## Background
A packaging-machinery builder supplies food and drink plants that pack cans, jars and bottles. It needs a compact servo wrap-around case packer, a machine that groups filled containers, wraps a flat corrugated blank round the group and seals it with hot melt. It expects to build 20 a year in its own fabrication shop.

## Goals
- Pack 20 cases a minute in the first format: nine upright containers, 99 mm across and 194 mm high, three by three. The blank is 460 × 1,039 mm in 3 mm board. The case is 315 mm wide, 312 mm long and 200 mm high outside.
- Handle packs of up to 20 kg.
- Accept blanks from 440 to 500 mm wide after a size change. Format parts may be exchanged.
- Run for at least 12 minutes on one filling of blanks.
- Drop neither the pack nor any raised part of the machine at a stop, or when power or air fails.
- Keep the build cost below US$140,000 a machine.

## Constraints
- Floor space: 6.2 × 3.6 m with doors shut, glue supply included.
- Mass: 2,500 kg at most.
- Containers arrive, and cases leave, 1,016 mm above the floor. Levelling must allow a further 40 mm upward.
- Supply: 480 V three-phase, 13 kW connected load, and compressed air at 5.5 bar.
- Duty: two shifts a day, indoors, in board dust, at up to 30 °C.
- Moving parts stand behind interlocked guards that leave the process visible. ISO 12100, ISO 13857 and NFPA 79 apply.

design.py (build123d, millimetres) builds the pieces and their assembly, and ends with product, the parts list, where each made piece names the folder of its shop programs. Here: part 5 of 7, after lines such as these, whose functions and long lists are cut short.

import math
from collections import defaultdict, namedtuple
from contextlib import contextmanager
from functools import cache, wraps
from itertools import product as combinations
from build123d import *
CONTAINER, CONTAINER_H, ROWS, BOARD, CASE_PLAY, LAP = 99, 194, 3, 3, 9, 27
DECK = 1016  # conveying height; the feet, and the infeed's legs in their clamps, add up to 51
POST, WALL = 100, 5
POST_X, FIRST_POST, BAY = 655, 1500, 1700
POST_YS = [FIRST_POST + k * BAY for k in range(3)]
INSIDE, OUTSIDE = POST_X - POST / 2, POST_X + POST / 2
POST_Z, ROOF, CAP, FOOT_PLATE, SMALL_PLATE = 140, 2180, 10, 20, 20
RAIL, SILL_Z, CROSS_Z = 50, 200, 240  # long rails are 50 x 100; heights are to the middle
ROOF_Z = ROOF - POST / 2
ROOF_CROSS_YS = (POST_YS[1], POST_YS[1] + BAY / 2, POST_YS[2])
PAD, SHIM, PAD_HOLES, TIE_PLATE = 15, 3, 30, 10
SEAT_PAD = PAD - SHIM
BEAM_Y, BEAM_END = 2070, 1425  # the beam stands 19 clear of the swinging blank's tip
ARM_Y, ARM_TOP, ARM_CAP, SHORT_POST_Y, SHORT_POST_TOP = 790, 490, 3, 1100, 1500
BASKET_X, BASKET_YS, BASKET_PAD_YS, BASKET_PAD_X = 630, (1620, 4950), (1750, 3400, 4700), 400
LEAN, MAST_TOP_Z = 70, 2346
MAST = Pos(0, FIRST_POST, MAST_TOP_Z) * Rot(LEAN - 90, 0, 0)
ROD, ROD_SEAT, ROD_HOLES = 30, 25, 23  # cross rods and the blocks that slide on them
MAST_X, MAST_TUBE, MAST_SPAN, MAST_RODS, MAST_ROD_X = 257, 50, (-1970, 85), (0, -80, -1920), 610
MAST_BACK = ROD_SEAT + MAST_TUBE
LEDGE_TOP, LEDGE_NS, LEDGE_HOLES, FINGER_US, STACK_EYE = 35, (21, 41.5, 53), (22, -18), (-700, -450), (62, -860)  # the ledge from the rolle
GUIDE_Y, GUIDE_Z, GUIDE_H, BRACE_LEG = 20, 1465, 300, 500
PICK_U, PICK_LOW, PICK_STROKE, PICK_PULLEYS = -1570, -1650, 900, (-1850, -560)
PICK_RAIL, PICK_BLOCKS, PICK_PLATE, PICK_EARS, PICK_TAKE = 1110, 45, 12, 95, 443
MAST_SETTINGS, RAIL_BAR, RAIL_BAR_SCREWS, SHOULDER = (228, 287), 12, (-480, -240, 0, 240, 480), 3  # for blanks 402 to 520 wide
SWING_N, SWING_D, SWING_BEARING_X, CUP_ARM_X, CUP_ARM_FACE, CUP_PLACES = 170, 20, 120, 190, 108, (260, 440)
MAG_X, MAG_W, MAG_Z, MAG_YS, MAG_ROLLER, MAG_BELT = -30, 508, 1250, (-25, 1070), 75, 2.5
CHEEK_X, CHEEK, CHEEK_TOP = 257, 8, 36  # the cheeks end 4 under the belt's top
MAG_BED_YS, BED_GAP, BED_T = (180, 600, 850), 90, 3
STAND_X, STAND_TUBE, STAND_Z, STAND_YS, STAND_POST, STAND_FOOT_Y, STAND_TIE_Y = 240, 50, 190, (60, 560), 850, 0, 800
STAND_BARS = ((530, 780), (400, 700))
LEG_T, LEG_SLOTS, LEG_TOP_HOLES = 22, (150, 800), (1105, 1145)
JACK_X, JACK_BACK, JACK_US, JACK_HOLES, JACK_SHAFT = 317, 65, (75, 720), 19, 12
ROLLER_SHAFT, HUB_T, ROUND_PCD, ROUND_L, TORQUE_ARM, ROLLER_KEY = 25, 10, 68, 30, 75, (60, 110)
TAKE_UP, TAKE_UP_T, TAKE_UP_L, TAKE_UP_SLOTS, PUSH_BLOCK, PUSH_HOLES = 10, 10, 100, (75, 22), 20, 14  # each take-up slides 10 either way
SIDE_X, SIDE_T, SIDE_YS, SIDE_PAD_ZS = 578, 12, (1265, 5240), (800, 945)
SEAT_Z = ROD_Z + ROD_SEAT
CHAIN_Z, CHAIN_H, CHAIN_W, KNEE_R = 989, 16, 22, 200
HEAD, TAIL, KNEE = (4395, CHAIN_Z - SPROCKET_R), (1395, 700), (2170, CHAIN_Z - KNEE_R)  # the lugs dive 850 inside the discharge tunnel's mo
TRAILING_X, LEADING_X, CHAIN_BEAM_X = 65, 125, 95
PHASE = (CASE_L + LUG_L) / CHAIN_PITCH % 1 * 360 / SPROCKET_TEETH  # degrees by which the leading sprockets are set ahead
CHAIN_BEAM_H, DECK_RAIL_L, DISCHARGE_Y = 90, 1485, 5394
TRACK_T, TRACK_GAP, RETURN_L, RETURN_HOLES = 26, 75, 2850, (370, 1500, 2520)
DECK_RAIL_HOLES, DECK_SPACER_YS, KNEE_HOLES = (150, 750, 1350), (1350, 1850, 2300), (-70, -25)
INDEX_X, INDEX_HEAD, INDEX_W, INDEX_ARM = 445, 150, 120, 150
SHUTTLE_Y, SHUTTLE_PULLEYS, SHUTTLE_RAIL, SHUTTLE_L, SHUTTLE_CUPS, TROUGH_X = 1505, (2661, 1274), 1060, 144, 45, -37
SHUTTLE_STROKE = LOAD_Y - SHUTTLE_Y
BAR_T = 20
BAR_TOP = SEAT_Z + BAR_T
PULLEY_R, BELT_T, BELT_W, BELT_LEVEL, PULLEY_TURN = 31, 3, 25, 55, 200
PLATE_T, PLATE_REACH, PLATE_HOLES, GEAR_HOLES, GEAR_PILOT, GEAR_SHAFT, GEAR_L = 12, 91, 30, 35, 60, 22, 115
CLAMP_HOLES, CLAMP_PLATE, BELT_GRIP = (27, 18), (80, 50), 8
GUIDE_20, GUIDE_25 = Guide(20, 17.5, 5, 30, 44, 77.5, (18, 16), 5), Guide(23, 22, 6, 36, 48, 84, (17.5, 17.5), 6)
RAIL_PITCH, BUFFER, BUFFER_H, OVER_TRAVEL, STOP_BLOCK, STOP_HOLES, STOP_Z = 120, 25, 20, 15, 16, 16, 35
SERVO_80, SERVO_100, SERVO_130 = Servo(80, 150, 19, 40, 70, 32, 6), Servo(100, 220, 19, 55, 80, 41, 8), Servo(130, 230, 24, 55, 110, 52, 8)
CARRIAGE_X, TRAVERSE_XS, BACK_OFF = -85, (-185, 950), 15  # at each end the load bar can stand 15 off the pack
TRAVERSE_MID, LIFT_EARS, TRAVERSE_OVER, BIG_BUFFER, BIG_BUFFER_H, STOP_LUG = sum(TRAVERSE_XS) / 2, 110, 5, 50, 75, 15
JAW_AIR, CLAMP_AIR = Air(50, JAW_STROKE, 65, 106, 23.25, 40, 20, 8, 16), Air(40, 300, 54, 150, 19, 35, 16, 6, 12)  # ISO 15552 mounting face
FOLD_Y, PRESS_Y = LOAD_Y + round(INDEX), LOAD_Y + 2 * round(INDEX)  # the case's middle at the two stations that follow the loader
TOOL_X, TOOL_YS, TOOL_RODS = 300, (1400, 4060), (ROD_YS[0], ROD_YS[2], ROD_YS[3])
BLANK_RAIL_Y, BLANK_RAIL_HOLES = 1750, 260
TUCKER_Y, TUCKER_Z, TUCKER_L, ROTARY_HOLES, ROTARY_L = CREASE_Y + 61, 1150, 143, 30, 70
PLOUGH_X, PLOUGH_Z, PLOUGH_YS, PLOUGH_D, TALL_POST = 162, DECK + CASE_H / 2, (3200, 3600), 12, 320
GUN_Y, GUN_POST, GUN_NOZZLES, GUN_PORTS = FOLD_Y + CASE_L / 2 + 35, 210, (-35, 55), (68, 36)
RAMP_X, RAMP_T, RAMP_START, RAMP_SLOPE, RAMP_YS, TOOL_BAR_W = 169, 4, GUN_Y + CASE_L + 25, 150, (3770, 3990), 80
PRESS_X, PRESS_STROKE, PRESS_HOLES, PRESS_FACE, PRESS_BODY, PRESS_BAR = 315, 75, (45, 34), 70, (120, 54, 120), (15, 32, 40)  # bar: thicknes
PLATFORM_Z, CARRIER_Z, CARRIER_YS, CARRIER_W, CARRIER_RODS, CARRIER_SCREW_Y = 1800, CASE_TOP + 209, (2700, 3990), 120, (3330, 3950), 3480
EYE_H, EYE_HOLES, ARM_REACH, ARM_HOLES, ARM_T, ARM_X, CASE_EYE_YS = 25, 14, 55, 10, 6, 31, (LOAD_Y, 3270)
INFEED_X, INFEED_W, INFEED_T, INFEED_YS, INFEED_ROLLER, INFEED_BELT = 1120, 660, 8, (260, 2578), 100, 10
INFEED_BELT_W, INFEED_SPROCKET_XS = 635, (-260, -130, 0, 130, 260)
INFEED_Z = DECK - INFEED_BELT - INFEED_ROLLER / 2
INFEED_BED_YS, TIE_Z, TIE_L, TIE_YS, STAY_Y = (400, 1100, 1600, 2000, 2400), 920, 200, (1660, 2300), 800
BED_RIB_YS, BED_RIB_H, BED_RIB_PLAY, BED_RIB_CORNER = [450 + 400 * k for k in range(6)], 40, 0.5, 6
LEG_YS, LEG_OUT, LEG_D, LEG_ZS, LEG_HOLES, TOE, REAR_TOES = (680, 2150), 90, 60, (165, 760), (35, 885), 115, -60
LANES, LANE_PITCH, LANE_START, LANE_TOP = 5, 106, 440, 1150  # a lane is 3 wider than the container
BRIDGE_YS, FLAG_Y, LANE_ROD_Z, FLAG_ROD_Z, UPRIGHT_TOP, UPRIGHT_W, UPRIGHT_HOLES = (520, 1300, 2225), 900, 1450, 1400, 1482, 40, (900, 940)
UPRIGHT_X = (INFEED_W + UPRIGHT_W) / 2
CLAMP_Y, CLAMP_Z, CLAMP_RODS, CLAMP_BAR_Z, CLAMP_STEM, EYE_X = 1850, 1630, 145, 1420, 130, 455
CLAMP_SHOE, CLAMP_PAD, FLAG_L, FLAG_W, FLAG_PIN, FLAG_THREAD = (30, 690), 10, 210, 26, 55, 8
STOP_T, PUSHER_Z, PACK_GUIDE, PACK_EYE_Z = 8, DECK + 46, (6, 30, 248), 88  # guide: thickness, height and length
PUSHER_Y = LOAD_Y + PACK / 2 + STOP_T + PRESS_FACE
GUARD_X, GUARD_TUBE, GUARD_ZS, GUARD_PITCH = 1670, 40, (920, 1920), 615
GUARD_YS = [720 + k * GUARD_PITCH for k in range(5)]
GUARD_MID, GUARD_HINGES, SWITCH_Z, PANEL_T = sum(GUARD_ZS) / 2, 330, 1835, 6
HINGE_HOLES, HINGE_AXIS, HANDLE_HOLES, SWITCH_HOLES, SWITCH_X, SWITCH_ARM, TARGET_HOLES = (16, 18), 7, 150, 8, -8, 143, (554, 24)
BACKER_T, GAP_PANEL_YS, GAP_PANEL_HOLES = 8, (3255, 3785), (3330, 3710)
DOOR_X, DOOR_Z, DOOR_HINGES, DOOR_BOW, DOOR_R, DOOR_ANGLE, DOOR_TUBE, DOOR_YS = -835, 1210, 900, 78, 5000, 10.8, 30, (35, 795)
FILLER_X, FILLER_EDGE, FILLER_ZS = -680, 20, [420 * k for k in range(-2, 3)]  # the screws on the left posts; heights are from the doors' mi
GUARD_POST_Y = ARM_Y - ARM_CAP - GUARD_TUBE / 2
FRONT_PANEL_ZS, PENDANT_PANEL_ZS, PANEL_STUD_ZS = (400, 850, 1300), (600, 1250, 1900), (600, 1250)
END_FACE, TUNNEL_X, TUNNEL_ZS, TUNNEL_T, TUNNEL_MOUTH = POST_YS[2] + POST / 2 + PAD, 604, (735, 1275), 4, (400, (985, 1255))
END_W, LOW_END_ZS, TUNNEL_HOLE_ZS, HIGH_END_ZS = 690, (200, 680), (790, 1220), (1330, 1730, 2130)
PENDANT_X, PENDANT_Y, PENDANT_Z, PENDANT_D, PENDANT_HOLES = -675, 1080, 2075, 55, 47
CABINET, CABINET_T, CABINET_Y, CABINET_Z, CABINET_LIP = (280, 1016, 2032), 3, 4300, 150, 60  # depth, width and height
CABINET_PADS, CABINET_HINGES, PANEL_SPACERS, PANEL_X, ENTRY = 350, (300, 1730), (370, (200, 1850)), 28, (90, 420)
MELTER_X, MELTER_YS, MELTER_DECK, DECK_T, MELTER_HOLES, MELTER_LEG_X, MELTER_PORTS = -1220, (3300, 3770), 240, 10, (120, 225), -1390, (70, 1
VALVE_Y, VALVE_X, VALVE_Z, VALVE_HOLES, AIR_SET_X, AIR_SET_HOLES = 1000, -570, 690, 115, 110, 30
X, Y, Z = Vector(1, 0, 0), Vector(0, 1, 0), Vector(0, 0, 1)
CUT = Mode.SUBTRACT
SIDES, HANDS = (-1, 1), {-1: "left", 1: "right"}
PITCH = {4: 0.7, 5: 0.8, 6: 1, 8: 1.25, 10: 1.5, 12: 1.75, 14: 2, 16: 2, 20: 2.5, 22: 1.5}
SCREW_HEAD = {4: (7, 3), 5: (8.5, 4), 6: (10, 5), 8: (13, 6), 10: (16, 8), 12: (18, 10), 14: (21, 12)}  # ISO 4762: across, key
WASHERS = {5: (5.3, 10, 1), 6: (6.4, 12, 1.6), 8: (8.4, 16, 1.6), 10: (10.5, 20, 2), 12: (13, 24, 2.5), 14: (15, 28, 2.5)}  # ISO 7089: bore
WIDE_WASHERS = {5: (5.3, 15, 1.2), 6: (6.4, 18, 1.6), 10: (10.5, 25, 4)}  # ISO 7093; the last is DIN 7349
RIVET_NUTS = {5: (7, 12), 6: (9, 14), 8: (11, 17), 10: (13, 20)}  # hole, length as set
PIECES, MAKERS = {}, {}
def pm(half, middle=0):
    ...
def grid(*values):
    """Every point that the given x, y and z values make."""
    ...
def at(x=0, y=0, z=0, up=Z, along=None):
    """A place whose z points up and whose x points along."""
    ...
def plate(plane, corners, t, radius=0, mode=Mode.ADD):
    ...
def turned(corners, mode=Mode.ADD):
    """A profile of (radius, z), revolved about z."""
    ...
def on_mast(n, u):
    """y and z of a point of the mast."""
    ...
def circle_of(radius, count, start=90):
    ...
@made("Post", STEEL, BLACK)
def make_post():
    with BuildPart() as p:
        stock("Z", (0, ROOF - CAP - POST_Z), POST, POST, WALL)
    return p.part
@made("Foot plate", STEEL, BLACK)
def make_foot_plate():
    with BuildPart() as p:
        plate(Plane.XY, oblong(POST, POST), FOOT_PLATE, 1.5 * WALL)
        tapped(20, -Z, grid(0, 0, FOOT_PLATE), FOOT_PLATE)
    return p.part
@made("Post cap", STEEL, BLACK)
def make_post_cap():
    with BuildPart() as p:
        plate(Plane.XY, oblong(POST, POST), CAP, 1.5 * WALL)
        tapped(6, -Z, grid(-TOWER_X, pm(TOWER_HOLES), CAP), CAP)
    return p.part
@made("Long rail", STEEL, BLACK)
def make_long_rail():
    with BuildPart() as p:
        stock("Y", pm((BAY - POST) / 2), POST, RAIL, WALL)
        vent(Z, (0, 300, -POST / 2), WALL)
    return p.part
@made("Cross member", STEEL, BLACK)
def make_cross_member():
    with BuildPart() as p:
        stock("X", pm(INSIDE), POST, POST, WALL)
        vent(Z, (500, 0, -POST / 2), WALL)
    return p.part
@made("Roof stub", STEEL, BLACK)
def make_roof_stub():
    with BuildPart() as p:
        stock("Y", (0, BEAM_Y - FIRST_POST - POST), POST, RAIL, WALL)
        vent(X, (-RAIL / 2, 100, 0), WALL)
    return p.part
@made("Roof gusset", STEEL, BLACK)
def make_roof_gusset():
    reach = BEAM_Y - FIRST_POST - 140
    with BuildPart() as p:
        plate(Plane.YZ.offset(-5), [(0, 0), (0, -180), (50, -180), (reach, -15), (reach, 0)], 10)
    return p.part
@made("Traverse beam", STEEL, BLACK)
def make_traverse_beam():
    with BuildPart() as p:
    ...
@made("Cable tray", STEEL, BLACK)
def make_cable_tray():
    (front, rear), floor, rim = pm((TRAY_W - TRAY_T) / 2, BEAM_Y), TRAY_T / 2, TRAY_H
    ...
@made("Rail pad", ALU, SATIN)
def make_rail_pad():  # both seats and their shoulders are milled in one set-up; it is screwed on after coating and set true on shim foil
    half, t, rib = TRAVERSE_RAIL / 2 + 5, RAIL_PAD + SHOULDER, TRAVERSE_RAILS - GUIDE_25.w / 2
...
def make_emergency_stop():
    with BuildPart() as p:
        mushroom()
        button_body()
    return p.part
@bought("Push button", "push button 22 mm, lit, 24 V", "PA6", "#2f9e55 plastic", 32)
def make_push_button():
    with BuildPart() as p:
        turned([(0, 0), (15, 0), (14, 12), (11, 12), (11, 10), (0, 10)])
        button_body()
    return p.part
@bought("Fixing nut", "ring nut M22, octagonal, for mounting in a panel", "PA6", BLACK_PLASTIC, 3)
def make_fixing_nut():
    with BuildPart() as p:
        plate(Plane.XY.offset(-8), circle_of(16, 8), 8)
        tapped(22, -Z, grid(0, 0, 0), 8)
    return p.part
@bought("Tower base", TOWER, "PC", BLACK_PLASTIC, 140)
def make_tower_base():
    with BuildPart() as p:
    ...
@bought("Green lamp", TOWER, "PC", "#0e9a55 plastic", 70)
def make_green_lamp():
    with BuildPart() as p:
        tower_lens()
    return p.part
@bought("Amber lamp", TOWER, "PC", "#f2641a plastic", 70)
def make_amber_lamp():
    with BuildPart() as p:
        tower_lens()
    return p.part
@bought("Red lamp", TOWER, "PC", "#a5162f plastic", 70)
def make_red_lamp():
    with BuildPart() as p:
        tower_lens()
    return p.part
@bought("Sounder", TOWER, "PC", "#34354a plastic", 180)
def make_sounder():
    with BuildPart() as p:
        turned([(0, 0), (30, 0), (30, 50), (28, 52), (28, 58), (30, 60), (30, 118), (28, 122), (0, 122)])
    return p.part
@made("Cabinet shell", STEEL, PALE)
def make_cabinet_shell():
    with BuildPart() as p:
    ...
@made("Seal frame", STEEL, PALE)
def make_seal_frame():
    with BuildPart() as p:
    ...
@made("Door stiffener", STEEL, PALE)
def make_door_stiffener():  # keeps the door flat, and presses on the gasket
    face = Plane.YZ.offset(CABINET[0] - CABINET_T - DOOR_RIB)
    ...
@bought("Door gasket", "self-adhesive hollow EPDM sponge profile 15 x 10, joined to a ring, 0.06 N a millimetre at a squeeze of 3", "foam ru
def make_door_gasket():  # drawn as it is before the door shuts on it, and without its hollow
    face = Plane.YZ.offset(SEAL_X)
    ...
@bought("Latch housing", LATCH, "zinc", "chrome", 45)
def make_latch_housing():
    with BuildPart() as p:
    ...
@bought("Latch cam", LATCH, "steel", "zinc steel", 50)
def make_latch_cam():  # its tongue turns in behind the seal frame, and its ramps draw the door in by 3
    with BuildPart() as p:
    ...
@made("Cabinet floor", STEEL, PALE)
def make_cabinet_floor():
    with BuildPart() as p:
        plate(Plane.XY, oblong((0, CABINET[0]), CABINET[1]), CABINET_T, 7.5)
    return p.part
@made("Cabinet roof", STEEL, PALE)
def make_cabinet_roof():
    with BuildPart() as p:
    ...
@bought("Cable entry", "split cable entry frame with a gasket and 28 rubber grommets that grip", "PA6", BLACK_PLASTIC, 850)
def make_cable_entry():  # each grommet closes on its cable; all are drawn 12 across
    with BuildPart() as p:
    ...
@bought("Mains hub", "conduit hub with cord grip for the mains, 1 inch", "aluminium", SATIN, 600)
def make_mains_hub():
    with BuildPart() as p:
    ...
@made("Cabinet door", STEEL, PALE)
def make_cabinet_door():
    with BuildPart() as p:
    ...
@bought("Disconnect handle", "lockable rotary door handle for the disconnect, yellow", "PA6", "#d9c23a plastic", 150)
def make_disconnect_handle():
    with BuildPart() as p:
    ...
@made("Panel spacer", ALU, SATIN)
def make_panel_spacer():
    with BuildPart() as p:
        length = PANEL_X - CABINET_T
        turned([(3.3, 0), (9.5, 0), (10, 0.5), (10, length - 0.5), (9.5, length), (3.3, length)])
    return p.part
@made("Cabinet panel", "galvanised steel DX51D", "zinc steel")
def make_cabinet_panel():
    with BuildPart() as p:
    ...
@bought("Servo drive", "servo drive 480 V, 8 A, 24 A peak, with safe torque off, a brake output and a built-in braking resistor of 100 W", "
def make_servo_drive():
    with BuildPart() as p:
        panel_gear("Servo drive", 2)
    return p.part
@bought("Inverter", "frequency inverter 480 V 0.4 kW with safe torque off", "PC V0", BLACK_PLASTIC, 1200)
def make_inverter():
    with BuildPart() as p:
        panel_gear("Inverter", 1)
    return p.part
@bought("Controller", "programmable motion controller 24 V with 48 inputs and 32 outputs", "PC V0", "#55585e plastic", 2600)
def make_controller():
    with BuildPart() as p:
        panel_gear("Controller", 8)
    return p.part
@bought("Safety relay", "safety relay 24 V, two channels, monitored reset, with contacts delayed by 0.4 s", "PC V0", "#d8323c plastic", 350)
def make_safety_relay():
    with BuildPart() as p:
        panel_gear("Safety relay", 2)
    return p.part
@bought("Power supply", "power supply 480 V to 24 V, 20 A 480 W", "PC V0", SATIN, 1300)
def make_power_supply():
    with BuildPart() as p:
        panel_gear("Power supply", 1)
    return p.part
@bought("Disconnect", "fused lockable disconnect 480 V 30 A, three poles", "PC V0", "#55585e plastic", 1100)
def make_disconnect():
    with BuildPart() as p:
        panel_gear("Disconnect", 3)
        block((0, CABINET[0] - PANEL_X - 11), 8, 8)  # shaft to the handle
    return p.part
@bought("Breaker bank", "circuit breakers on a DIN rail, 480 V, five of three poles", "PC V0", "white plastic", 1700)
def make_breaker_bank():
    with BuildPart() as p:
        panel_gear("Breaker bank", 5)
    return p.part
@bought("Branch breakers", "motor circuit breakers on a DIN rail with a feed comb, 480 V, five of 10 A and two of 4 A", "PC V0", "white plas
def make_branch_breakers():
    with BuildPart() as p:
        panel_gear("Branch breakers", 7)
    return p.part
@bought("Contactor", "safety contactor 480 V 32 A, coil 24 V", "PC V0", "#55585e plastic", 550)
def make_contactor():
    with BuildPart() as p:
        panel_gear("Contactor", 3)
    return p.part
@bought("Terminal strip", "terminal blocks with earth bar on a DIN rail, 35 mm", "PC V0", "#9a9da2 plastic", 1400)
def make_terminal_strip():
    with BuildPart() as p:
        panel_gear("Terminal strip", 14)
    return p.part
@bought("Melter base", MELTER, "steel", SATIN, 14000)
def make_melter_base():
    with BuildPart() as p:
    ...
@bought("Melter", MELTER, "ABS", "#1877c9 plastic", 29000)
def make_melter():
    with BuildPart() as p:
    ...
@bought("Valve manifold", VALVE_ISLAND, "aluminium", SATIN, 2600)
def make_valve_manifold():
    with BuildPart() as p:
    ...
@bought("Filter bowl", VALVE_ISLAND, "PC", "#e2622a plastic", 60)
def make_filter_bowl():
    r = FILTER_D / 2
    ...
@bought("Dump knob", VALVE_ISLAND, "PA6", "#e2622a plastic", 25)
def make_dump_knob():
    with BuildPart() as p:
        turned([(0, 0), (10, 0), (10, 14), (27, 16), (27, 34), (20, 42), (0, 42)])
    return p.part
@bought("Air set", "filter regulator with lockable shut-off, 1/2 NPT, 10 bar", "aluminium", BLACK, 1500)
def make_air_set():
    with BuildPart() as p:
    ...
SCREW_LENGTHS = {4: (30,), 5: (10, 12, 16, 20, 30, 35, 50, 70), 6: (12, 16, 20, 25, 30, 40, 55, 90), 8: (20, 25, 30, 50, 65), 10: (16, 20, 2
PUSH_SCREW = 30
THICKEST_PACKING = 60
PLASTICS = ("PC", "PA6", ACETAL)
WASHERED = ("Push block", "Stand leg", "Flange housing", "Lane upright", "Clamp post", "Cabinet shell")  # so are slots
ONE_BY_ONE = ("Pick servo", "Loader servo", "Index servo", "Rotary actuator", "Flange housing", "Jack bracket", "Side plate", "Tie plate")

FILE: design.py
FROM_FURTHER = {"Jack bracket": 50, "Separator finger": 15, "Drive pulley": 15, "Rotary hub": 15, "Traverse profile": 15, "Traverse rail": 15, "Pick rail": 15, "Lift plate": 15, "Rail pad": 40, "Side plate": 15}
FROM_ASIDE = {("Tie plate", (1, 0, 0)): [Y * -60]}  # the fence's screws are brought in line with their holes from the front


@cache
def make_cap_screw(m, length):
    across, key = SCREW_HEAD[m]
    with BuildPart() as p:
        turned([(0, -length), (m / 2, -length), (m / 2, 0), (across / 2, 0), (across / 2, 0.9 * m), (across / 2 - 0.1 * m, m), (0, m)])
        plate(Plane.XY.offset(0.45 * m), circle_of(key / math.sqrt(3), 6), m, mode=CUT)
    return p.part


@cache
def make_set_screw(m, length):
    with BuildPart() as p:
        turned([(0, -length), (m / 2 - 0.6, -length), (m / 2, 0.6 - length), (m / 2, 0), (0, 0)])
        plate(Plane.XY.offset(-0.45 * m), circle_of(m / 2 / math.sqrt(3), 6), m, mode=CUT)
    return p.part


@cache
def make_washer(m, wide=False):
    bore, outside, t = (WIDE_WASHERS if wide else WASHERS)[m]
    with BuildPart() as p:
        turned([(bore / 2, 0), (outside / 2, 0), (outside / 2, t), (bore / 2, t)])
    return p.part

def washer(m, wide):
    """Enters it in the parts list; returns its name and thickness."""
    bore, outside, t = (WIDE_WASHERS if wide else WASHERS)[m]
    name = f"{'Wide washer' if wide else 'Washer'} M{m}"
    sold_as = {"bought": f"plain washer {bore} x {outside} x {t}", "material": "steel", "grams": round(make_washer(m, wide).volume * 0.00785, 1)}
    PIECES[name] = {**(sold_as if wide else {"bought": f"ISO7089 M{m}"}), "finish": "zinc steel"}
    return name, t


def cap_screw(m, length):
    PIECES[f"Screw M{m}x{length}"] = {"bought": f"ISO4762 M{m}x{length}", "finish": "zinc steel"}
    return f"Screw M{m}x{length}"


def screw_length(m, grip, thread, blind, soft):
    """The longest screw that stays inside its thread and takes one diameter of it, or nearly all of a plate; failing that, the shortest that goes through."""
    least, room = min(0.9 * m, 0.8 * thread) - 0.01, min(thread - blind * 1.5 * PITCH[m], (2.6 if soft else 2) * m) + 0.01
    lengths = [length for length in SCREW_LENGTHS[m] if length - grip >= least]
    return max((length for length in lengths if length - grip <= room), default=lengths[0])


# ---------------------------------------------------------------- the fitter's bench: what is put is also booked in the order of assembly
Copy = namedtuple("Copy", "name piece place body")
Hole = namedtuple("Hole", "copy bore at way")
Bench = namedtuple("Bench", "steps copies seats threads")
PLACES, BODIES = defaultdict(list), defaultdict(list, frame=[])
JOINS, JOINTS, COUPLES, DRIVES, CABLES = [], [], [], [], []
benches, carriers = [Bench([], [], [], [])], ["frame"]


def heading(place, way=Z):
    return (place * Pos(way)).position - place.position


def numbers(vector):
    return [round(v, 5) + 0.0 for v in vector]


def book(name, place, body=None):
    PLACES[name].append(place)
    copy = Copy(f"{name}-{len(PLACES[name])}", name, place, body or carriers[-1])
    BODIES[copy.body].append(copy.name)
    return copy


def step(names, way, travel, further=()):
    steps = benches[-1].steps
    coming = {"path": [numbers(move) for move in (Vector(way) * travel, *further)]} if further else {"from": numbers(way), "travel": round(travel)}
    steps.append({"put": names, **(coming if steps else {})})


def holes_of(copies, *kinds):
    return [Hole(c, b, (c.place * Pos(b.at)).position, heading(c.place, b.way)) for c in copies for b in MAKERS[c.piece]().notes["holes"] if b.kind in kinds]


def mouths(hole):
    """Where and which way a screw can start: a counterbore or a blind hole has one side only."""
    sunk = hole.bore.extra if hole.bore.kind == "cleared" else 0
    return [(hole.at + hole.way * sunk, hole.way)] + ([] if hole.bore.extra else [(hole.at + hole.way * hole.bore.depth, -hole.way)])


def screw_in(screws):
    """A screw is (name, place, the piece that it holds, body, travel); those that go the same way share a step."""
    rounds = defaultdict(list)
    for k, (name, place, held, body, travel) in enumerate(screws):
        rounds[tuple(numbers(heading(place))), travel + FROM_FURTHER.get(held, 0), (k, held) if held in ONE_BY_ONE else (0, None)].append(book(name, place, body).name)
    for (way, travel, (_, held)), names in rounds.items():
        step(names, way, travel, FROM_ASIDE.get((held, way)))


def fasten(copies, seats, threads):
    """Lays pieces on the bench, and screws down every seat that now has a thread behind it."""
    bench, fits, washers, screws = benches[-1], [], [], []
    for seat, thread in [*combinations(seats, bench.threads), *combinations(bench.seats, threads)]:
        if seat.bore.size == thread.bore.size and (seat.at - thread.at).cross(seat.way).length < 0.05:
            for (head, way), (mouth, inward) in combinations(mouths(seat), mouths(thread)):
                grip = (mouth - head).dot(way)
                if way.dot(inward) > 0.999 and -0.05 < grip - seat.bore.depth + seat.bore.extra < THICKEST_PACKING:
                    fits.append((grip, seat, thread, head, way))
    bench.copies.extend(copies)
    bench.seats.extend(seats)
    bench.threads.extend(threads)
    for grip, seat, thread, head, way in sorted(fits, key=lambda fit: round(fit[0], 2)):
        if seat in bench.seats and thread in bench.threads:
            bench.seats.remove(seat)
            bench.threads.remove(thread)
            m, slotted, clear = seat.bore.size, seat.bore.kind == "slotted", "clear" in PIECES[seat.copy.piece].values()
            if slotted or clear or seat.copy.piece in WASHERED:
                name, t = washer(m, clear or m in (5, 10))
                washers.append((name, Plane(head, z_dir=-way).location, seat.copy.piece, thread.copy.body, 20))
                head, grip = head - way * t, grip + t
            length = screw_length(m, grip, thread.bore.depth, thread.bore.extra, PIECES[thread.copy.piece].get("material") in PLASTICS)
            screws.append((cap_screw(m, length), Plane(head, z_dir=-way).location, seat.copy.piece, thread.copy.body, length + 1))
    screw_in(washers)
    screw_in(screws)


def lay(copies):
    fasten(copies, holes_of(copies, "cleared", "slotted"), holes_of(copies, "tapped"))
    return copies


def put(name, places, way=None, travel=60, body=None):
    """Copies that come in along a way, or else each along its own z."""
    copies = [book(name, place, body) for place in (places if isinstance(places, list) else [places])]
    rounds = defaultdict(list)
    for copy in copies:
        rounds[tuple(numbers(way or heading(copy.place)))].append(copy.name)
    for coming, names in rounds.items():
        step(names, coming, travel)
    return lay(copies)


def put_unit(parts, way, travel=60):
    """The parts of one bought unit, each as (name, place, body)."""
    copies = [book(*part) for part in parts]
    step([copy.name for copy in copies], way, travel)
    return lay(copies)


def wind(name, place):
    copy = book(name, place)
    benches[-1].steps.append({"put": [copy.name], "in_place": "wound"})
    return lay([copy])[0]


def tighten(copies, lever=None, handle=-Z, only=None):
    """Set screws down onto the shafts, or else clamping levers or take-up screws."""
    screws = []
    holes = holes_of(copies, "set")
    for hole in holes if only is None else [holes[only]]:
        m, tip = hole.bore.size, hole.at + hole.way * hole.bore.depth
        if lever:
            screws.append((lever, at(*tip, up=-hole.way, along=handle), hole.copy.piece, hole.copy.body, max(26, hole.bore.depth + 1)))
        else:
            length = PUSH_SCREW if hole.bore.depth > 25 else max(m, 6)
            name = f"Set screw M{m}x{length}"
            PIECES.setdefault(name, {"bought": f"ISO4026 M{m}x{length}", "finish": "blackened steel"})
            screws.append((name, Plane(tip - hole.way * length, z_dir=-hole.way).location, hole.copy.piece, hole.copy.body, hole.bore.depth + 1))
    screw_in(screws)


def join(copies, others, how):
    JOINS.extend([a.name, b.name, how] for a, b in zip(copies, others * len(copies) if len(others) == 1 else others))


def pinch(hubs, shaft):
    """Draws slit hubs shut on their shaft."""
    for seat in holes_of(hubs, "cleared"):
        benches[-1].seats.remove(seat)
        fasten([], [seat], [])
    join(hubs, shaft, "clamp")


def set_nuts(copies, wanted=lambda hole: True):
    """Rivet nuts, which go in after welding and coating."""
    for copy in copies:
        sizes = defaultdict(list)
        for hole in filter(wanted, holes_of([copy], "nutted")):
            sizes[hole.bore.size, hole.bore.depth].append(Plane(hole.at, z_dir=-hole.way).location)
        for (m, wall), places in sizes.items():
            join(put(f"Rivet nut M{m} wall {wall}", places, travel=RIVET_NUTS[m][1] + 2), [copy], "stake")
    return copies


@contextmanager
def group(name, way, travel=150, further=()):
    """What is built aside and brought in whole."""
    benches.append(Bench([], [], [], []))
    yield
    built = benches.pop()
    benches[-1].steps.append({"group": name, "steps": built.steps})
    step([f"@{name}"], way, travel, further)
    fasten(built.copies, built.seats, built.threads)


@contextmanager
def moving(body):
    carriers.append(body)
    yield
    carriers.pop()


@contextmanager
def welding():
    """Welds the pieces to each other wherever they meet."""
    first = len(benches[-1].copies)
    yield
    members = [(copy, copy.place * MAKERS[copy.piece]()) for copy in benches[-1].copies[first:]]
    boxes = [solid.bounding_box() for _, solid in members]
    for j, i in combinations(range(len(members)), repeat=2):
        shared = sorted(min(a, b) - max(c, d) for a, b, c, d in zip(boxes[i].max, boxes[j].max, boxes[i].min, boxes[j].min))
        if i < j and shared[0] > -0.2 and shared[1] > 1 and members[i][1].distance_to(members[j][1]) < 0.15:
            JOINS.append([members[j][0].name, members[i][0].name, "weld"])


def joint(name, kind, place, way, span=None, **more):
    """A joint on the body in hand; the body that it moves has the same name."""
    JOINTS.append({"name": name, "type": kind, "on": carriers[-1], "moves": name, "at": numbers(place.position), "axis": numbers(way), **({"range": list(span)} if span else {}), **more})


def couple(follows, drive, follower, driver, **how):
    COUPLES.append({"follows": follows, "drive": drive, "between": [follower.name, driver.name], **how})


def power(name, unit, rated, peak, speed, **more):
    DRIVES.append({"joint": name, "by": [copy.name for copy in unit], "rated": rated, "peak": peak, "speed": speed, **more})


def spots(x, y, z, up=Z, along=None):
    return [at(*point, up=up, along=along) for point in grid(x, y, z)]


HALF_TURN, ROLLED_OVER = Rot(0, 0, 180), Rot(0, 180, 0)


def facing(side):
    """Turns what is drawn for the right side round to the left."""
    return HALF_TURN if side < 0 else Rot(0, 0, 0)


def plug(name, tube, ends):
    for end in ends:
        join(put(name, end, travel=35), [tube], "press")


def shim(places):
    for place in places:
        put("Shim", place, heading(place, X), 40)


# ---------------------------------------------------------------- assembly: frame
STAND_XS, BAY_YS = pm(STAND_X, MAG_X), [y + BAY / 2 for y in POST_YS[:2]]
MELTER_PLACE = Pos(MELTER_X, sum(MELTER_YS) / 2, MELTER_DECK)
FRAME_EARTH = at(INSIDE, CABINET_Y + 400, ROOF_Z, up=-X, along=-Y)
CROSS_BASKET_YS = (ROOF_CROSS_YS[0], ROOF_CROSS_YS[2])
STOP_LUG_XS = [x + side * (LIFT_EARS + TRAVERSE_OVER + BIG_BUFFER_H + STOP_LUG / 2) for side, x in zip(SIDES, TRAVERSE_XS)]
LEFT_LEAVES = [Pos(DOOR_X - HINGE_AXIS, POST_YS[post] + side * POST / 2, DOOR_Z) * (ROLLED_OVER if side > 0 else HALF_TURN) for post, side in ((0, 1), (1, -1), (1, 1), (2, -1))]
FENCE_SEATS, MELTER_SEATS = spots(OUTSIDE, GUARD_YS[-1], GUARD_ZS, up=X, along=Z), spots(-INSIDE - RAIL, MELTER_YS, MELTER_DECK - GUARD_TUBE / 2, up=-X)


def stand_place(station, x, u=0, out=0):
    return Pos(MAG_X + x, STAND_YS[station], STAND_Z) * Rot(LEAN, 0, 0) * Pos(0, u, out)


AIR_SET_BAR = Pos(stand_place(1, 0, STAND_BARS[1][0]).position)


def weld_main_frame():
    put("Post", spots(pm(POST_X), POST_YS, POST_Z))
    put("Foot plate", spots(pm(POST_X), POST_YS, POST_Z - FOOT_PLATE), -Z)
    put("Post cap", spots(pm(POST_X), POST_YS, ROOF - CAP))
    put("Cross member", spots(0, POST_YS, CROSS_Z), travel=150)
    rail_x = INSIDE + RAIL / 2
    put("Long rail", spots(pm(rail_x), BAY_YS, SILL_Z) + spots(-rail_x, BAY_YS, ROOF_Z) + spots(rail_x, BAY_YS[1], ROOF_Z), travel=150)
    put("Cross member", spots(0, ROOF_CROSS_YS, ROOF_Z), travel=150)
    put("Roof stub", Pos(rail_x, FIRST_POST + POST / 2, ROOF_Z), travel=150)
    put("Roof gusset", Pos(rail_x, FIRST_POST + POST / 2, ROOF - POST), X)
    put("Traverse beam", Pos(0, BEAM_Y, ROOF_Z), travel=150)
    put("Post cap", at(BEAM_END - CAP, BEAM_Y, ROOF_Z, up=X))
    put("Stop lug", spots(STOP_LUG_XS, 0, ROOF_Z), Y)
    put("Hanger tube", spots(0, ROOF_CROSS_YS[:2], PLATFORM_Z + PLATE_T), -Z)
    put("Platform", Pos(0, 0, PLATFORM_Z), -Z)
    for side in SIDES:
        put("Mounting pad", spots(side * INSIDE, POST_YS, SIDE_PAD_ZS, up=X * -side))
    put("Mounting pad", spots(INSIDE + RAIL, pm(CABINET_PADS, CABINET_Y), (SILL_Z, ROOF_Z), up=X) + FENCE_SEATS + MELTER_SEATS)
    put("Small pad", spots(pm(BASKET_X), BASKET_PAD_YS, ROOF) + spots(pm(BASKET_PAD_X), CROSS_BASKET_YS, ROOF))
    put("Small pad", spots(INSIDE + RAIL, GAP_PANEL_HOLES, (SILL_Z, ROOF_Z), up=X))
    put("Small pad", spots(pm(POST_X), END_FACE - PAD, (*LOW_END_ZS, *TUNNEL_HOLE_ZS, *HIGH_END_ZS), up=Y) + spots(-OUTSIDE, FIRST_POST, PENDANT_PANEL_ZS, up=-X))
    put("Small pad", [at(FILLER_X, leaf.position.Y, DOOR_Z + z, up=heading(leaf, Y)) for leaf in LEFT_LEAVES for z in FILLER_ZS])
    put("Earth boss", FRAME_EARTH)
    put("Pendant pad", Pos(PENDANT_X, FIRST_POST - POST / 2, PENDANT_Z), -Y)
    put("Mast arm", spots(pm(POST_X), ARM_Y, ARM_TOP - RAIL / 2), -Y)
    put("Arm cap", spots(pm(POST_X), ARM_Y, ARM_TOP - RAIL / 2), -Y)
    stand_xs = (-MAST_ROD_X - CAP, MAST_ROD_X)
    put("Top rod stand", spots(stand_xs, FIRST_POST, ROOF))
    put("Low rod stand", spots(stand_xs, on_mast(0, MAST_RODS[2])[0], ARM_TOP))
    put("Short post", Pos(POST_X, SHORT_POST_Y, ARM_TOP))
    put("Short post cap", Pos(POST_X, SHORT_POST_Y, SHORT_POST_TOP))
    put("Valve plate", Pos(0, VALVE_Y, 0))
    put("Front guard post", Pos(-POST_X, GUARD_POST_Y, 0), -Y)
    put("Panel stud", spots(-POST_X - GUARD_TUBE / 2, GUARD_POST_Y, PANEL_STUD_ZS, up=-X))
    put("Door arm", spots(DOOR_X + CAP, POST_YS, pm(DOOR_HINGES, DOOR_Z)), -X)
    put("Hinge plate", spots(DOOR_X, POST_YS, pm(DOOR_HINGES, DOOR_Z)), -X)
    put("Switch arm", spots(-INSIDE - RAIL - SWITCH_ARM, BAY_YS, ROOF_Z), -X)


def weld_magazine_stand():
    rails = put("Base rail", spots(STAND_XS, 0, STAND_Z - STAND_TUBE / 2), -Z)
    put("Small foot plate", spots(STAND_XS, STAND_FOOT_Y, STAND_Z - STAND_TUBE - SMALL_PLATE), -Z)
    put("Stand bar", Pos(MAG_X, STAND_TIE_Y, STAND_Z - STAND_TUBE / 2))
    posts = put("Stand post", [stand_place(k, x) for k in (0, 1) for x in pm(STAND_X)], Z)
    put("Stand bar", [stand_place(0, 0, u) for u in STAND_BARS[0]] + [stand_place(1, 0, STAND_BARS[1][1]), AIR_SET_BAR], -Y)
    outer = STAND_X + STAND_TUBE / 2
    put("Jack bracket", [stand_place(0, x, JACK_US[0], -JACK_BACK) for x in (-outer, outer - 8)], Y)
    return rails, posts


def bolt_on_melter_stand():
    with group("melter stand", -X), welding():
        put("Melter deck", MELTER_PLACE)
        put("Melter rail", spots(0, MELTER_YS, MELTER_DECK - GUARD_TUBE / 2), -Z)
        put("Tie plate", [seat * Pos(0, 0, SEAT_PAD) for seat in MELTER_SEATS], X)
        put("Melter leg", spots(MELTER_LEG_X, MELTER_YS, 0), -X)
        put("Small foot plate", spots(MELTER_LEG_X, MELTER_YS, MELTER_LEG_Z - SMALL_PLATE), -Z)


def bolt_on_fence():
    """At the middle post and at the infeed's stay."""
    with group("fence", X):
        with welding():
            members = put("Guard post", spots(GUARD_X, GUARD_YS, GUARD_MID))
            rails = put("Guard rail", spots(GUARD_X, 0, GUARD_ZS), X)
            members += put("Guard tie", spots(0, GUARD_YS[-1], GUARD_ZS), -X)
            put("Tie plate", [seat * Pos(0, 0, SEAT_PAD) for seat in FENCE_SEATS], -X)
        set_nuts(members)
        for rail in rails:
            plug("Small plug", rail, [rail.place * at(y=GUARD_YS[0] - GUARD_TUBE / 2, up=-Y), rail.place * at(y=GUARD_YS[-1] + GUARD_TUBE / 2, up=Y)])


def level(foot, nut, m, places, under):
    with group(f"{foot.lower()} set {len(PLACES[foot]) + 1}", -Z, 80):
        put(foot, places)
        put(nut, [place * Pos(0, 0, under - NUTS[m][1]) for place in places], travel=110)


def earth(boss_place):
    put("Earth lug", boss_place * Pos(0, 0, 12), travel=20)


def build_frame():
    with welding():
        weld_main_frame()
        rails, posts = weld_magazine_stand()
    members = [copy for copy in benches[-1].copies if copy not in posts and (copy.piece != "Stand bar" or copy.place is AIR_SET_BAR)]
    set_nuts(members)
    set_nuts(posts, lambda hole: abs(hole.at.X - MAG_X) > STAND_X)
    earth(FRAME_EARTH)
    for rail in rails:
        plug("Large plug", rail, [rail.place * at(y=STAND_FOOT_Y - 35, up=-Y)])
    for post in posts:
        plug("Large plug", post, [post.place * at(y=STAND_POST, up=Y)])
    bolt_on_melter_stand()
    for place in spots(pm(POST_X), POST_YS, 0):
        level("Frame foot", "Large nut", 20, [place], POST_Z - FOOT_PLATE)
    for places, under in ((spots(STAND_XS, STAND_FOOT_Y, 0), STAND_Z - STAND_TUBE), (spots(MELTER_LEG_X, MELTER_YS, 0), MELTER_LEG_Z)):
        for place in places:
            level("Small foot", "Small nut", 16, [place], under - SMALL_PLATE)


# ---------------------------------------------------------------- assembly: drives that several axes share
SOCKETS = {}


def servo(axis, kind, size, flange, twist=0):
    """Returns the case and the rotor, and books the power and feedback sockets for the cables."""
    unit = put_unit([(f"{kind} servo", flange * Rot(0, 0, twist)), (f"{kind} rotor", flange, f"{axis} rotor")], -heading(flange))
    joint(f"{axis} rotor", "hinge", flange, heading(flange))
    SOCKETS[axis] = [flange * Rot(0, 0, twist) * at(x, size.frame / 2 + 16, 45 - size.length, up=Y) for x in pm(14)]
    return unit


def geared_servo(axis, kind, size, ratio, face, output, twist=0):
    gearbox = axis.capitalize()
    _, sun, carrier = put_unit([(f"{gearbox} gearbox", face), (f"{gearbox} sun shaft", face, f"{axis} rotor"), (f"{gearbox} planet carrier", face, output)], -heading(face), 80)
    motor = servo(axis, kind, size, face * Pos(0, 0, -GEAR_L), twist)
    couple(f"{axis} rotor", output, sun, carrier, ratio=ratio, unit=True)
    return motor


def belt_drive(axis, kind, size, ratio, drive, idler, twist, slide_way, clamp_side):
    """Gearbox, servo, pulley, idler and belt between two plates. Returns the motor, and what couples the slide once it has its clamp."""
    up, span = heading(drive), (idler.position - drive.position).normalized()
    pulley, = put("Drive pulley", drive, -span, 100, f"{axis} pulley")
    motor = geared_servo(axis, kind, size, ratio, drive, f"{axis} pulley", twist)
    tighten([pulley])
    _, wheel = put_unit([("Idler stud", idler), ("Idler wheel", idler, f"{axis} idler")], up, 14)
    belt = wind(f"{axis.capitalize()} belt", at(*(drive.position + up * BELT_LEVEL), up=up, along=span))
    joint(f"{axis} pulley", "hinge", drive * Pos(0, 0, BELT_LEVEL), up)
    joint(f"{axis} idler", "hinge", idler * Pos(0, 0, BELT_LEVEL), up)
    couple(f"{axis} idler", f"{axis} pulley", wheel, pulley, belt=belt.name)
    # The slide is clamped to a straight run of the belt
    turn = math.copysign(360 / PULLEY_TURN, up.cross(clamp_side).dot(slide_way))
    return motor, lambda clamp: couple(f"{axis} pulley", axis, pulley, clamp, ratio=turn, belt=belt.name)


def profile_guide(axis, length, rail, blocks, stops=0):
    """A rail, its carriages, which are run on from the low end, and a stop with a buffer so far from the middle at each end."""
    put(f"{axis.capitalize()} rail", rail)
    for x in sorted(blocks, reverse=True):
        put(f"{axis.capitalize()} block", rail * Pos(x, 0, 0), -heading(rail, X), length / 2 + x + 45, axis)
    for side in SIDES if stops else ():
        put("Stop block", rail * Pos(side * stops, 0, 0))
        put("Buffer", rail * at(side * (stops - STOP_BLOCK / 2), 0, STOP_Z, up=X * -side), travel=12)


@contextmanager
def air_press(name, place, way):
    """Gives the slide's face, for the tool."""
    with group(f"{name} unit", way):
        unit = put_unit([("Press cylinder", place), ("Press slide", place, name)], Z)
        with moving(name):
            yield place * Pos(0, 0, PRESS_FACE)
    joint(name, "slide", place, heading(place), (0, PRESS_STROKE))
    power(name, unit, 690, 690, 400, brake=True)  # its check valve holds the slide in


def rotary_actuator(name, place, axis, span, travel=90, **more):
    unit = put_unit([("Rotary actuator", place), ("Rotary hub", place, name)], heading(place), travel)
    joint(name, "hinge", place, axis, span, **more)
    power(name, unit, 9, 9, 360, brake=True)  # its check valve holds the cup arms up
    return unit[1:]


def cross_rod(piece, place, block_xs, seat, way):
    """A rod with the blocks that are slid onto it."""
    with group(f"{piece.lower()} set {len(PLACES[piece]) + 1}", way, 60):
        put(piece, place)
        for x in sorted(block_xs, key=abs):
            tighten(put("Rod block", place * at(x, up=seat), X * math.copysign(1, x), MAST_ROD_X + 20 - abs(x)))


# ---------------------------------------------------------------- assembly: mast and blank pick
UP_MAST, OFF_MAST = heading(MAST), heading(MAST, Y)


def build_mast():
    left, right = (MAST * Pos(x, ROD_SEAT + MAST_TUBE / 2, 0) for x in pm(MAST_X))
    beams = put("Mast beam", left, UP_MAST)
    with group("right mast beam", UP_MAST), welding():
        beams += put("Mast beam", right)
        put("Side guide", Pos(MAST_X, 0, GUIDE_Z), -Y)
        put("Guide end", Pos(MAST_X, GUIDE_Y, GUIDE_Z), -Y)
        top = GUIDE_Z + GUIDE_H / 2
        put("Guide brace", Pos(MAST_X, mast_front_y(top) - BRACE_LEG, top) * Rot(LEAN / 2, 0, 0))
    set_nuts(beams[:1])
    set_nuts(beams[1:], lambda hole: abs(hole.way.X) < 0.5)
    for u in MAST_RODS:
        cross_rod("Mast rod", MAST * Pos(0, 0, u), pm(MAST_X), Y, -OFF_MAST)
        shim([MAST * at(side * MAST_ROD_X, 0, u, up=X * -side, along=-Y) for side in SIDES])
    for beam in beams:
        plug("Large plug", beam, [beam.place * at(z=MAST_SPAN[0], up=-Z), beam.place * at(z=MAST_SPAN[1])])
    arm = MAST * at(-MAST_X - MAST_TUBE / 2, *STACK_EYE, up=-X, along=-Y)
    put("Sensor arm", arm)
    put("Case eye", arm * Pos(ARM_REACH, 0, 0) * ROLLED_OVER, travel=30)  # sees the stack's edge, and runs the magazine
    seats = [MAST * at(side * MAST_X, MAST_BACK, PICK_MID, up=Y, along=Z) for side in SIDES]
    put("Rail bar", [seat * Pos(0, 0, (RAIL_BAR + SHOULDER) / 2) for seat in seats])
    for side, seat in zip(SIDES, seats):
        put("Separator finger", [MAST * Pos(side * MAST_X, ROD_SEAT, u) * Rot(0, 90 + 90 * side, 0) for u in FINGER_US], -OFF_MAST, 20)
        profile_guide("pick", PICK_RAIL, seat * Pos(0, 0, RAIL_BAR), pm(PICK_BLOCKS, PICK_U - PICK_MID), PICK_STOPS)
    drive, idler = (MAST * at(-MAST_X - MAST_TUBE / 2, PICK_BELT_N, u, up=-X, along=-Y) for u in PICK_PULLEYS)
    put("Drive plate", drive)
    put("Idler plate", idler)
    pivot = MAST * Pos(0, SWING_N, PICK_U)
    with group("pick head", OFF_MAST, 80), moving("pick"):
        put("Pick carriage", MAST * Pos(0, PICK_FRONT, PICK_U))
        bearings = put("Swing bearing", [pivot * Pos(side * SWING_BEARING_X, 0, 0) * Rot(0, 90 - 90 * side, 0) for side in SIDES], OFF_MAST)
        join(put("Swing bush", [pivot * at(side * SWING_BEARING_X, up=X * side) for side in SIDES], travel=25), bearings, "press")
        hub = rotary_actuator("cup swing", pivot * at(10 - SWING_BEARING_X, up=X), X, (0, LEAN), after={"pick": PICK_TAKE})
        with moving("cup swing"):
            put("Swing shaft", pivot, X, 350)
            tighten(hub)
            for side in SIDES:
                arm = Pos(pivot.position + X * side * CUP_ARM_X)
                tighten(put("Cup arm", arm, X * side, 25))
                put("Suction cup", [arm * Pos(0, y, CUP_ARM_FACE) for y in CUP_PLACES], travel=12)
                put("Vacuum fitting", [arm * at(0, y, CUP_ARM_FACE - 20, up=-Z) for y in CUP_PLACES], travel=12)
    grip = MAST * at(PICK_BELT_X, PICK_FRONT, PICK_U, up=-Y, along=Z)
    clamp = put("Belt grip", grip, travel=20, body="pick")
    motor, clamped = belt_drive("pick", "Pick", SERVO_80, 10, drive, idler, 180, UP_MAST, -OFF_MAST)
    put("Belt nut plate", grip * Pos(0, 0, BELT_GRIP + BELT_T), travel=20, body="pick")
    clamped(*clamp)
    joint("pick", "slide", MAST * Pos(0, MAST_BACK, PICK_U), UP_MAST, (PICK_LOW - PICK_U, PICK_LOW + PICK_STROKE - PICK_U))
    power("pick", motor, 375, 1125, 2000, brake=True)


# ---------------------------------------------------------------- assembly: the two belt conveyors
def roller(kind, shaft, body, place, half, way):
    with group(f"{body} weldment", way, 100), moving(body), welding():
        put(f"{kind} {shaft}", place)
        for side in SIDES:
            put(f"{kind} hub", place * at(side * (half - HUB_T), up=X * side), travel=170)
        tube, = put(f"{kind} roller", place, X, 2 * half + 5)
    joint(body, "hinge", place, -X)
    return tube


def sprocket_shaft(place):
    wheels = []
    with group("infeed drive shaft", Y, 100), moving("infeed"):
        shaft = put("Infeed shaft", place)
        for x in sorted(INFEED_SPROCKET_XS, key=abs):
            join(put("Roller key", place * Pos(x, 0, 0), travel=10), shaft, "press")
            wheels += put("Infeed sprocket", place * at(x, up=X, along=Z), X * math.copysign(1, x), 520 - abs(x))
        tighten(wheels)
    joint("infeed", "hinge", place, -X)
    return wheels[0]


def roller_bearings(body, place, half):
    for side in SIDES:
        face = place * at(side * half, up=X * side, along=-Z)
        tighten(put_unit([("Round housing", face), ("Round insert", face, body)], X * side, 150))


def push_block(end, side, screw=None):
    """end: the middle of a take-up plate's end, on the face that it slides on."""
    tighten(put("Push block", end * Pos(6 * side, 0, 0), X * side, 30), screw)


def idler_take_ups(body, place, half):
    for side in SIDES:
        put("Take-up plate", place * Pos(side * (half + TAKE_UP_T / 2) - TAKE_UP_T / 2, 0, 0), X * side)
        push_block(place * Pos(side * half, TAKE_UP_L, 0), side)
    roller_bearings(body, place, half + TAKE_UP_T)


def gearmotor(kind, body, face, rated, peak, rpm):
    shaft = [copy for copy in benches[-1].copies if copy.piece == f"{kind} shaft"]
    join(put("Roller key", Pos(face.position + heading(face) * sum(ROLLER_KEY) / 2), travel=10, body=body), shaft, "press")
    hub = at(*face.position, up=heading(face), along=Z)
    unit = put_unit([(f"{kind} gearmotor", face), (f"{kind} gear hub", hub, body)], heading(face), 150)
    tighten(unit)
    power(body, unit, rated, peak, 6 * rpm)


def build_magazine():
    middle, outer = Pos(MAG_X, 0, 0), CHEEK_X + CHEEK
    near, far = (middle * Pos(0, y, MAG_Z) for y in MAG_YS)
    with group("magazine", -Y, 1200):
        set_nuts(put("Magazine bed", middle))
        idler = roller("Magazine", "axle", "magazine idler", near, MAG_W / 2, -Y)
        driver = roller("Magazine", "shaft", "magazine feed", far, MAG_W / 2, Y)
        belt = wind("Magazine belt", near * at(up=X, along=Y))
        put("Blank ledge", middle, OFF_MAST)
        for side, x in zip(SIDES, (-outer, CHEEK_X)):
            put("Magazine cheek", middle * Pos(x, 0, 0), X * side, 160)
            put("Stand leg", [stand_place(k, side * (outer + LEG_T / 2)) for k in (0, 1)], X * side)
        idler_take_ups("magazine idler", near, outer)
        roller_bearings("magazine feed", far, outer)
        gearmotor("Magazine", "magazine feed", far * at(-outer, up=-X, along=-OFF_MAST), 35, 60, 28)
    couple("magazine idler", "magazine feed", idler, driver, belt=belt.name)
    put("Jack shaft", stand_place(0, 0, JACK_US[0], -JACK_BACK), X, 580)
    for side in SIDES:
        with group(f"{HANDS[side]} jack", X * side, 60):
            put("Screw jack", stand_place(0, side * JACK_X, JACK_US[0], -JACK_BACK) * Rot(0, 90 - 90 * side, 0))
            put("Jack nut", stand_place(0, side * JACK_X, JACK_US[1]) * facing(side), UP_MAST, 80)


INFEED = Pos(INFEED_X, 0, 0)


def build_infeed_legs():
    legs = [(INFEED * Pos(side * INFEED_W / 2, y, 0) * facing(side), twist) for side, y, twist in ((-1, LEG_YS[0], 0), (1, LEG_YS[0], 0), (1, LEG_YS[1], REAR_TOES))]
    heads = [put("Leg head", place, heading(place, X))[0] for place, _ in legs]
    for name, stand in (("front stand", legs[:2]), ("rear stand", legs[2:])):
        with group(name, -Z, 100):
            paired = len(stand) == 2
            if paired:
                put("Leg tie", INFEED * Pos(0, LEG_YS[0], LEG_TIE_Z))
            for place, twist in stand:
                foot = place * Pos(LEG_OUT, 0, 0) * Rot(0, 0, twist)
                base = put("Leg base", foot, heading(foot, X))
                put("Infeed leg", foot, travel=70)
                tighten(base, only=None if paired else 0)
                for y in pm(TOE):
                    level("Leg foot", "Small nut", 16, [foot * Pos(TOE, y, 0)], TOE_Z)
    tighten(heads)


def hang_flags():
    """Returns the collars that keep the flags over their lanes."""
    collars = []
    for k, x in enumerate(LANE_XS, 1):
        pivot, flag = INFEED * Pos(x, FLAG_Y, FLAG_ROD_Z), f"flag {k}"
        put("Flag", pivot, body=flag)
        if abs(x) <= ROWS // 2 * LANE_PITCH:
            put("Flag pin", pivot * Pos(0, 0, 26 - FLAG_THREAD + FLAG_PIN), travel=10, body=flag)
        collars += put("Set collar", [pivot * at(side * (FLAG_W + 1) / 2, up=X * side, along=-Y) for side in SIDES], Z)
        joint(flag, "hinge", pivot, X, (0, 35), holds_by="load")
    return collars


def build_lanes():
    uprights = []
    for side in SIDES:
        uprights += put("Lane upright", [INFEED * place for place in spots(side * UPRIGHT_X, (FLAG_Y, *BRIDGE_YS), 0)], X * side)
    collars = []
    for k in range(LANES + 1):
        wall = INFEED * Pos((k - LANES / 2) * LANE_PITCH, 0, 0)
        with group(f"lane wall {k + 1}", Z, 480), welding():
            put("Lane plate", wall)
            collars += put("Lane collar", [wall * at(2, y, LANE_ROD_Z, up=X, along=-Y) for y in BRIDGE_YS])
    flag_collars = hang_flags()
    put("Lane rod", [INFEED * place for place in spots(0, BRIDGE_YS, LANE_ROD_Z) + spots(0, FLAG_Y, FLAG_ROD_Z)], X, 750)
    tighten(collars, "Black lever")
    tighten(flag_collars)
    for upright in uprights:
        tighten([upright], only=0 if upright.place.position.Y == FLAG_Y else 1)
    put("Sensor bar", INFEED * Pos(0, FLAG_Y, UPRIGHT_TOP + 7.5))
    put("Photo eye", INFEED * Pos(EYE_X, FLAG_Y, UPRIGHT_TOP), -Z)
    join(put("Reflector", INFEED * at(-UPRIGHT_X - UPRIGHT_W / 2, FLAG_Y, LANE_ROD_Z, up=-X)), uprights[:1], "glue")


def build_lane_clamp():
    middle, deck = INFEED * Pos(0, CLAMP_Y, 0), CLAMP_Z + 15
    for side in SIDES:
        put("Clamp post", middle * Pos(side * UPRIGHT_X, 0, 0), X * side)
    with group("clamp head", Z, 400):
        put("Clamp bridge", middle * Pos(0, 0, CLAMP_Z))
        put("Guide bush", [middle * Pos(x, 0, deck) for x in pm(CLAMP_RODS)])
        face = middle * at(z=deck, up=-Z)
        unit = put_unit([("Clamp cylinder", face), ("Clamp piston", face, "lane clamp")], Z, 230)
        with moving("lane clamp"):
            put("Clamp bar", middle * Pos(0, 0, CLAMP_BAR_Z + BAR_T / 2), -Z)
            put("Clamp rod", [middle * Pos(x, 0, CLAMP_BAR_Z + BAR_T) for x in pm(CLAMP_RODS)], travel=350)
            feet = [middle * Pos(x, 0, CLAMP_BAR_Z - CLAMP_STEM) for x in LANE_XS]
            put("Clamp stem", [foot * Pos(0, y, 0) for foot in feet for y in pm(STEM_Y)], -Z)
            shoes = put("Clamp shoe", [foot * Pos(0, 0, -BAR_T / 2) for foot in feet], -Z)
            join(put("Clamp pad", [foot * Pos(0, 0, -BAR_T) for foot in feet], -Z), shoes, "glue")
    joint("lane clamp", "slide", face, -Z, pm(CLAMP_AIR.stroke / 2))
    power("lane clamp", unit, 690, 690, 400, brake=True)  # its check valve holds it up


def build_pack_stop():
    place = INFEED * at(0, PUSHER_Y, PUSHER_Z, up=-Y)
    put("Pusher bridge", INFEED * Pos(0, PUSHER_Y, SEAT_Z + BAR_T / 2), Y, 100)
    put("Stop post", [INFEED * Pos(x, PUSHER_Y, 0) for x in pm(PRESS_HOLES[0])])
    with air_press("pusher", place, Z) as face, group("pack stop", -Y), welding():
        put("Stop plate", face)
        put("Pack guide", [face * Pos(x, DECK + 5 + PACK_GUIDE[1] / 2 - PUSHER_Z, 0) for x in pm(PACK_GUIDE_X)])
    back = place * Pos(0, 0, -PRESS_BODY[2] / 2)
    put("Eye plate", back, Y)
    put("Case eye", [back * Pos(x, PACK_EYE_Z, 0) for x in LANE_XS[1:-1]])


def build_infeed():
    near, far = (INFEED * Pos(0, y, INFEED_Z) for y in INFEED_YS)
    with group("infeed", -Y, 150):
        with welding():
            bed = put("Infeed bed", INFEED)
            put("Bed rib", spots(INFEED_X, BED_RIB_YS, DECK - INFEED_BELT - BED_T), -Z)
        set_nuts(bed)
        idler = roller("Infeed", "axle", "infeed idler", near, INFEED_INSIDE - 2, -Y)
        driver = sprocket_shaft(far)
        for side, x in zip(SIDES, (-INFEED_W / 2, INFEED_INSIDE)):
            put("Infeed side", INFEED * Pos(x, 0, 0), X * side, 160)
        idler_take_ups("infeed idler", near, INFEED_W / 2)
        roller_bearings("infeed", far, INFEED_W / 2)
        gearmotor("Infeed", "infeed", far * at(INFEED_W / 2, up=X, along=-Z), 55, 95, 42)
        build_pack_stop()
        build_infeed_legs()
        build_lanes()
        build_lane_clamp()
    for place in spots(SIDE_X + SIDE_T, TIE_YS, TIE_Z) + spots(INFEED_X + INFEED_W / 2, STAY_Y, TIE_Z):
        put("Infeed tie", place, travel=130)
    belt = wind("Infeed belt", near * at(up=X, along=Y))
    couple("infeed idler", "infeed", idler, driver, belt=belt.name)


# ---------------------------------------------------------------- assembly: lug conveyor, shuttle and side tools
def flange_unit(body, centre, side):
    face = Pos(0, *centre) * at(side * SIDE_X, up=X * -side, along=Z)
    return put_unit([("Flange housing", face), ("Flange insert", face, body)], -X, 110)


@contextmanager
def chain_shaft(piece, body, centre):
    """A shaft with two keyed sprockets for the trailing lugs and two clamped ones for the leading lugs. Its left bearing unit goes on last."""
    place = Pos(0, *centre)
    with group(f"{body} set", X, 50):
        shaft = put(piece, place, body=body)
        join(put("Long key", place, travel=10, body=body), shaft, "press")
        wheels = []
        for side in SIDES:
            wheels += put("Sprocket", place * at(side * TRAILING_X, up=X * -side, along=Z), X * side, 560, body)
            pinch(put("Phasing sprocket", place * Rot(-PHASE, 0, 0) * at(side * LEADING_X, up=X * side, along=Z), travel=470, body=body), shaft)
        tighten(wheels)
        yield shaft, wheels[0]
        tighten(flange_unit(body, centre, -1))


def index_drive(shaft):
    seat = Pos(INDEX_X, *HEAD)
    face = seat * Pos(0, 0, -INDEX_HEAD / 2)
    join(put("Short key", seat, travel=10, body="index"), shaft, "press")
    _, sun, hub = put_unit([("Index gearbox", face), ("Index sun shaft", face, "index rotor"), ("Index gear hub", seat, "index")], X, 215)
    tighten([hub])
    couple("index rotor", "index", sun, hub, ratio=-20, unit=True)
    return servo("index", "Index", SERVO_130, face * Pos(0, 0, -GEAR_L))

def build_shuttle():
    put("Shuttle beam", Pos(0, 0, SEAT_Z + BAR_T / 2), travel=100)
    put("Hose fence", Pos(0, 0, 0), -X, 20)
    profile_guide("shuttle", SHUTTLE_RAIL, at(0, SHUTTLE_MID, BAR_TOP, along=Y), [SHUTTLE_Y - SHUTTLE_MID], SHUTTLE_STOPS)
    drive, idler = at(0, SHUTTLE_PULLEYS[0], BAR_TOP, along=-Y), at(0, SHUTTLE_PULLEYS[1], BAR_TOP, along=Y)
    put("Drive plate", drive)
    put("Idler plate", idler)
    place = Pos(0, SHUTTLE_Y, BAR_TOP + GUIDE_20.top)
    with moving("shuttle"):
        put("Shuttle", place)
        put("Suction cup", [place * Pos(0, y, SHUTTLE_H) for y in pm(SHUTTLE_CUPS)], travel=12)
        put("Small fitting", [place * at(0, SHUTTLE_L / 2 * side, SHUTTLE_H / 2 + 2, up=Y * side) for side in SIDES], travel=12)
        clamp = put("Belt grip", place * at(PULLEY_R - BELT_GRIP, 0, SHUTTLE_H / 2, up=X), travel=20)
    motor, clamped = belt_drive("shuttle", "Shuttle", SERVO_80, 5, drive, idler, 90, Y, X)
    put("Belt cap", place * at(PULLEY_R + BELT_T, 0, SHUTTLE_H / 2, up=X), travel=20, body="shuttle")
    clamped(*clamp)
    joint("shuttle", "slide", place, Y, (0, SHUTTLE_STROKE))
    power("shuttle", motor, 187, 560, 1500)


def build_side_tools(side):
    bar, hand = Pos(side * TOOL_X, 0, 0), HANDS[side]
    put("Tool bar", bar * Pos(0, 0, SEAT_Z + BAR_T / 2), travel=150)
    put("Blank rail", bar * Pos(0, BLANK_RAIL_Y, 0) * facing(side))
    pivot, tucker = bar * Pos(0, TUCKER_Y, 0), f"{hand} tucker"
    hub = rotary_actuator(tucker, pivot * Pos(0, 0, BAR_TOP) * facing(side), Z * -side, (0, 90))
    with group(f"{tucker} blade", Z, 90), moving(tucker), welding():
        put("Tucker shaft", pivot)
        put("Tucker blade", pivot * Pos(0, 0, TUCKER_Z))
    tighten(hub)
    posts = put("Tall post", [bar * Pos(0, y, BAR_TOP) for y in PLOUGH_YS])
    level_with_flaps = Pos(0, 0, PLOUGH_Z) * Rot(0, 90 - 90 * side, 0)
    with group(f"{hand} plough", X * -side, 45), welding():
        put("Plough", level_with_flaps)
        put("Plough stem", [level_with_flaps * Pos(0, y, 0) for y in PLOUGH_YS], X * side)
    tighten(posts, "Orange lever", X * side)
    put("Gun post", bar * Pos(0, GUN_Y, BAR_TOP))
    put("Glue gun", bar * Pos(0, GUN_Y, BAR_TOP + GUN_POST) * facing(side), travel=90)
    put("Ramp standoff", spots(side * (RAMP_X + RAMP_T + RAMP_REACH / 2), RAMP_YS, SEAT_Z + BAR_T / 2))
    put("Flap ramp", Pos(side * (RAMP_X + RAMP_T / 2) - RAMP_T / 2, 0, 0))
    put("Press post", spots(side * PRESS_X, pm(PRESS_HOLES[0], PRESS_Y), 0))
    with air_press(f"{hand} press", at(side * PRESS_X, PRESS_Y, PLOUGH_Z, up=X * -side), Z) as face:
        put("Press plate", [face * facing(bead) * Pos(0, PRESS_BAR[2], PRESS_BAR[0] / 2) for bead in SIDES])
    if side < 0:  # they look up at the bottom flap: a blank is under the loader, a case is at the guns
        arms = [bar * Pos(ARM_X, y, BAR_TOP) for y in CASE_EYE_YS]
        put("Sensor arm", arms)
        put("Case eye", [arm * Pos(ARM_REACH, 0, ARM_T) for arm in arms])


def build_chain_guides(side):
    x, hand = side * CHAIN_BEAM_X, HANDS[side]
    with group(f"{hand} chain beam", Z, 300):
        with welding():
            beam = put("Chain beam", Pos(x, 0, SEAT_Z + CHAIN_BEAM_H / 2))
            for name, foot in zip(("Short hanger", "Middle hanger", "Long hanger"), HANGER_FEET):
                put(name, at(x, foot.Y, along=Y), -Z)
        set_nuts(beam)
        for face in SIDES:
            put("Knee shoe", Pos(x + face * 28, *KNEE), X * face)
            put("Shoe sleeve", spots(x + face * 41, [KNEE[0] + y for y in KNEE_HOLES], KNEE[1] + KNEE_HOLE_Z, up=X * face), travel=30)
    with group(f"{hand} discharge beam", Z):
        set_nuts(put("Discharge beam", Pos(x, 0, SEAT_Z + CHAIN_BEAM_H / 2)))
    put("Chain track", Pos(x, 0, CHAIN_Z))
    put("Deck spacer", spots(x, DECK_SCREWS, TRACK_Z))
    put("Return track", Pos(x, 0, 0) * RETURN_RUN)
    put("Shoe sleeve", [Pos(x, 0, 0) * RETURN_RUN * Pos(0, y, TRACK_T - TRACK_BACK) for y in RETURN_HOLES], travel=30)
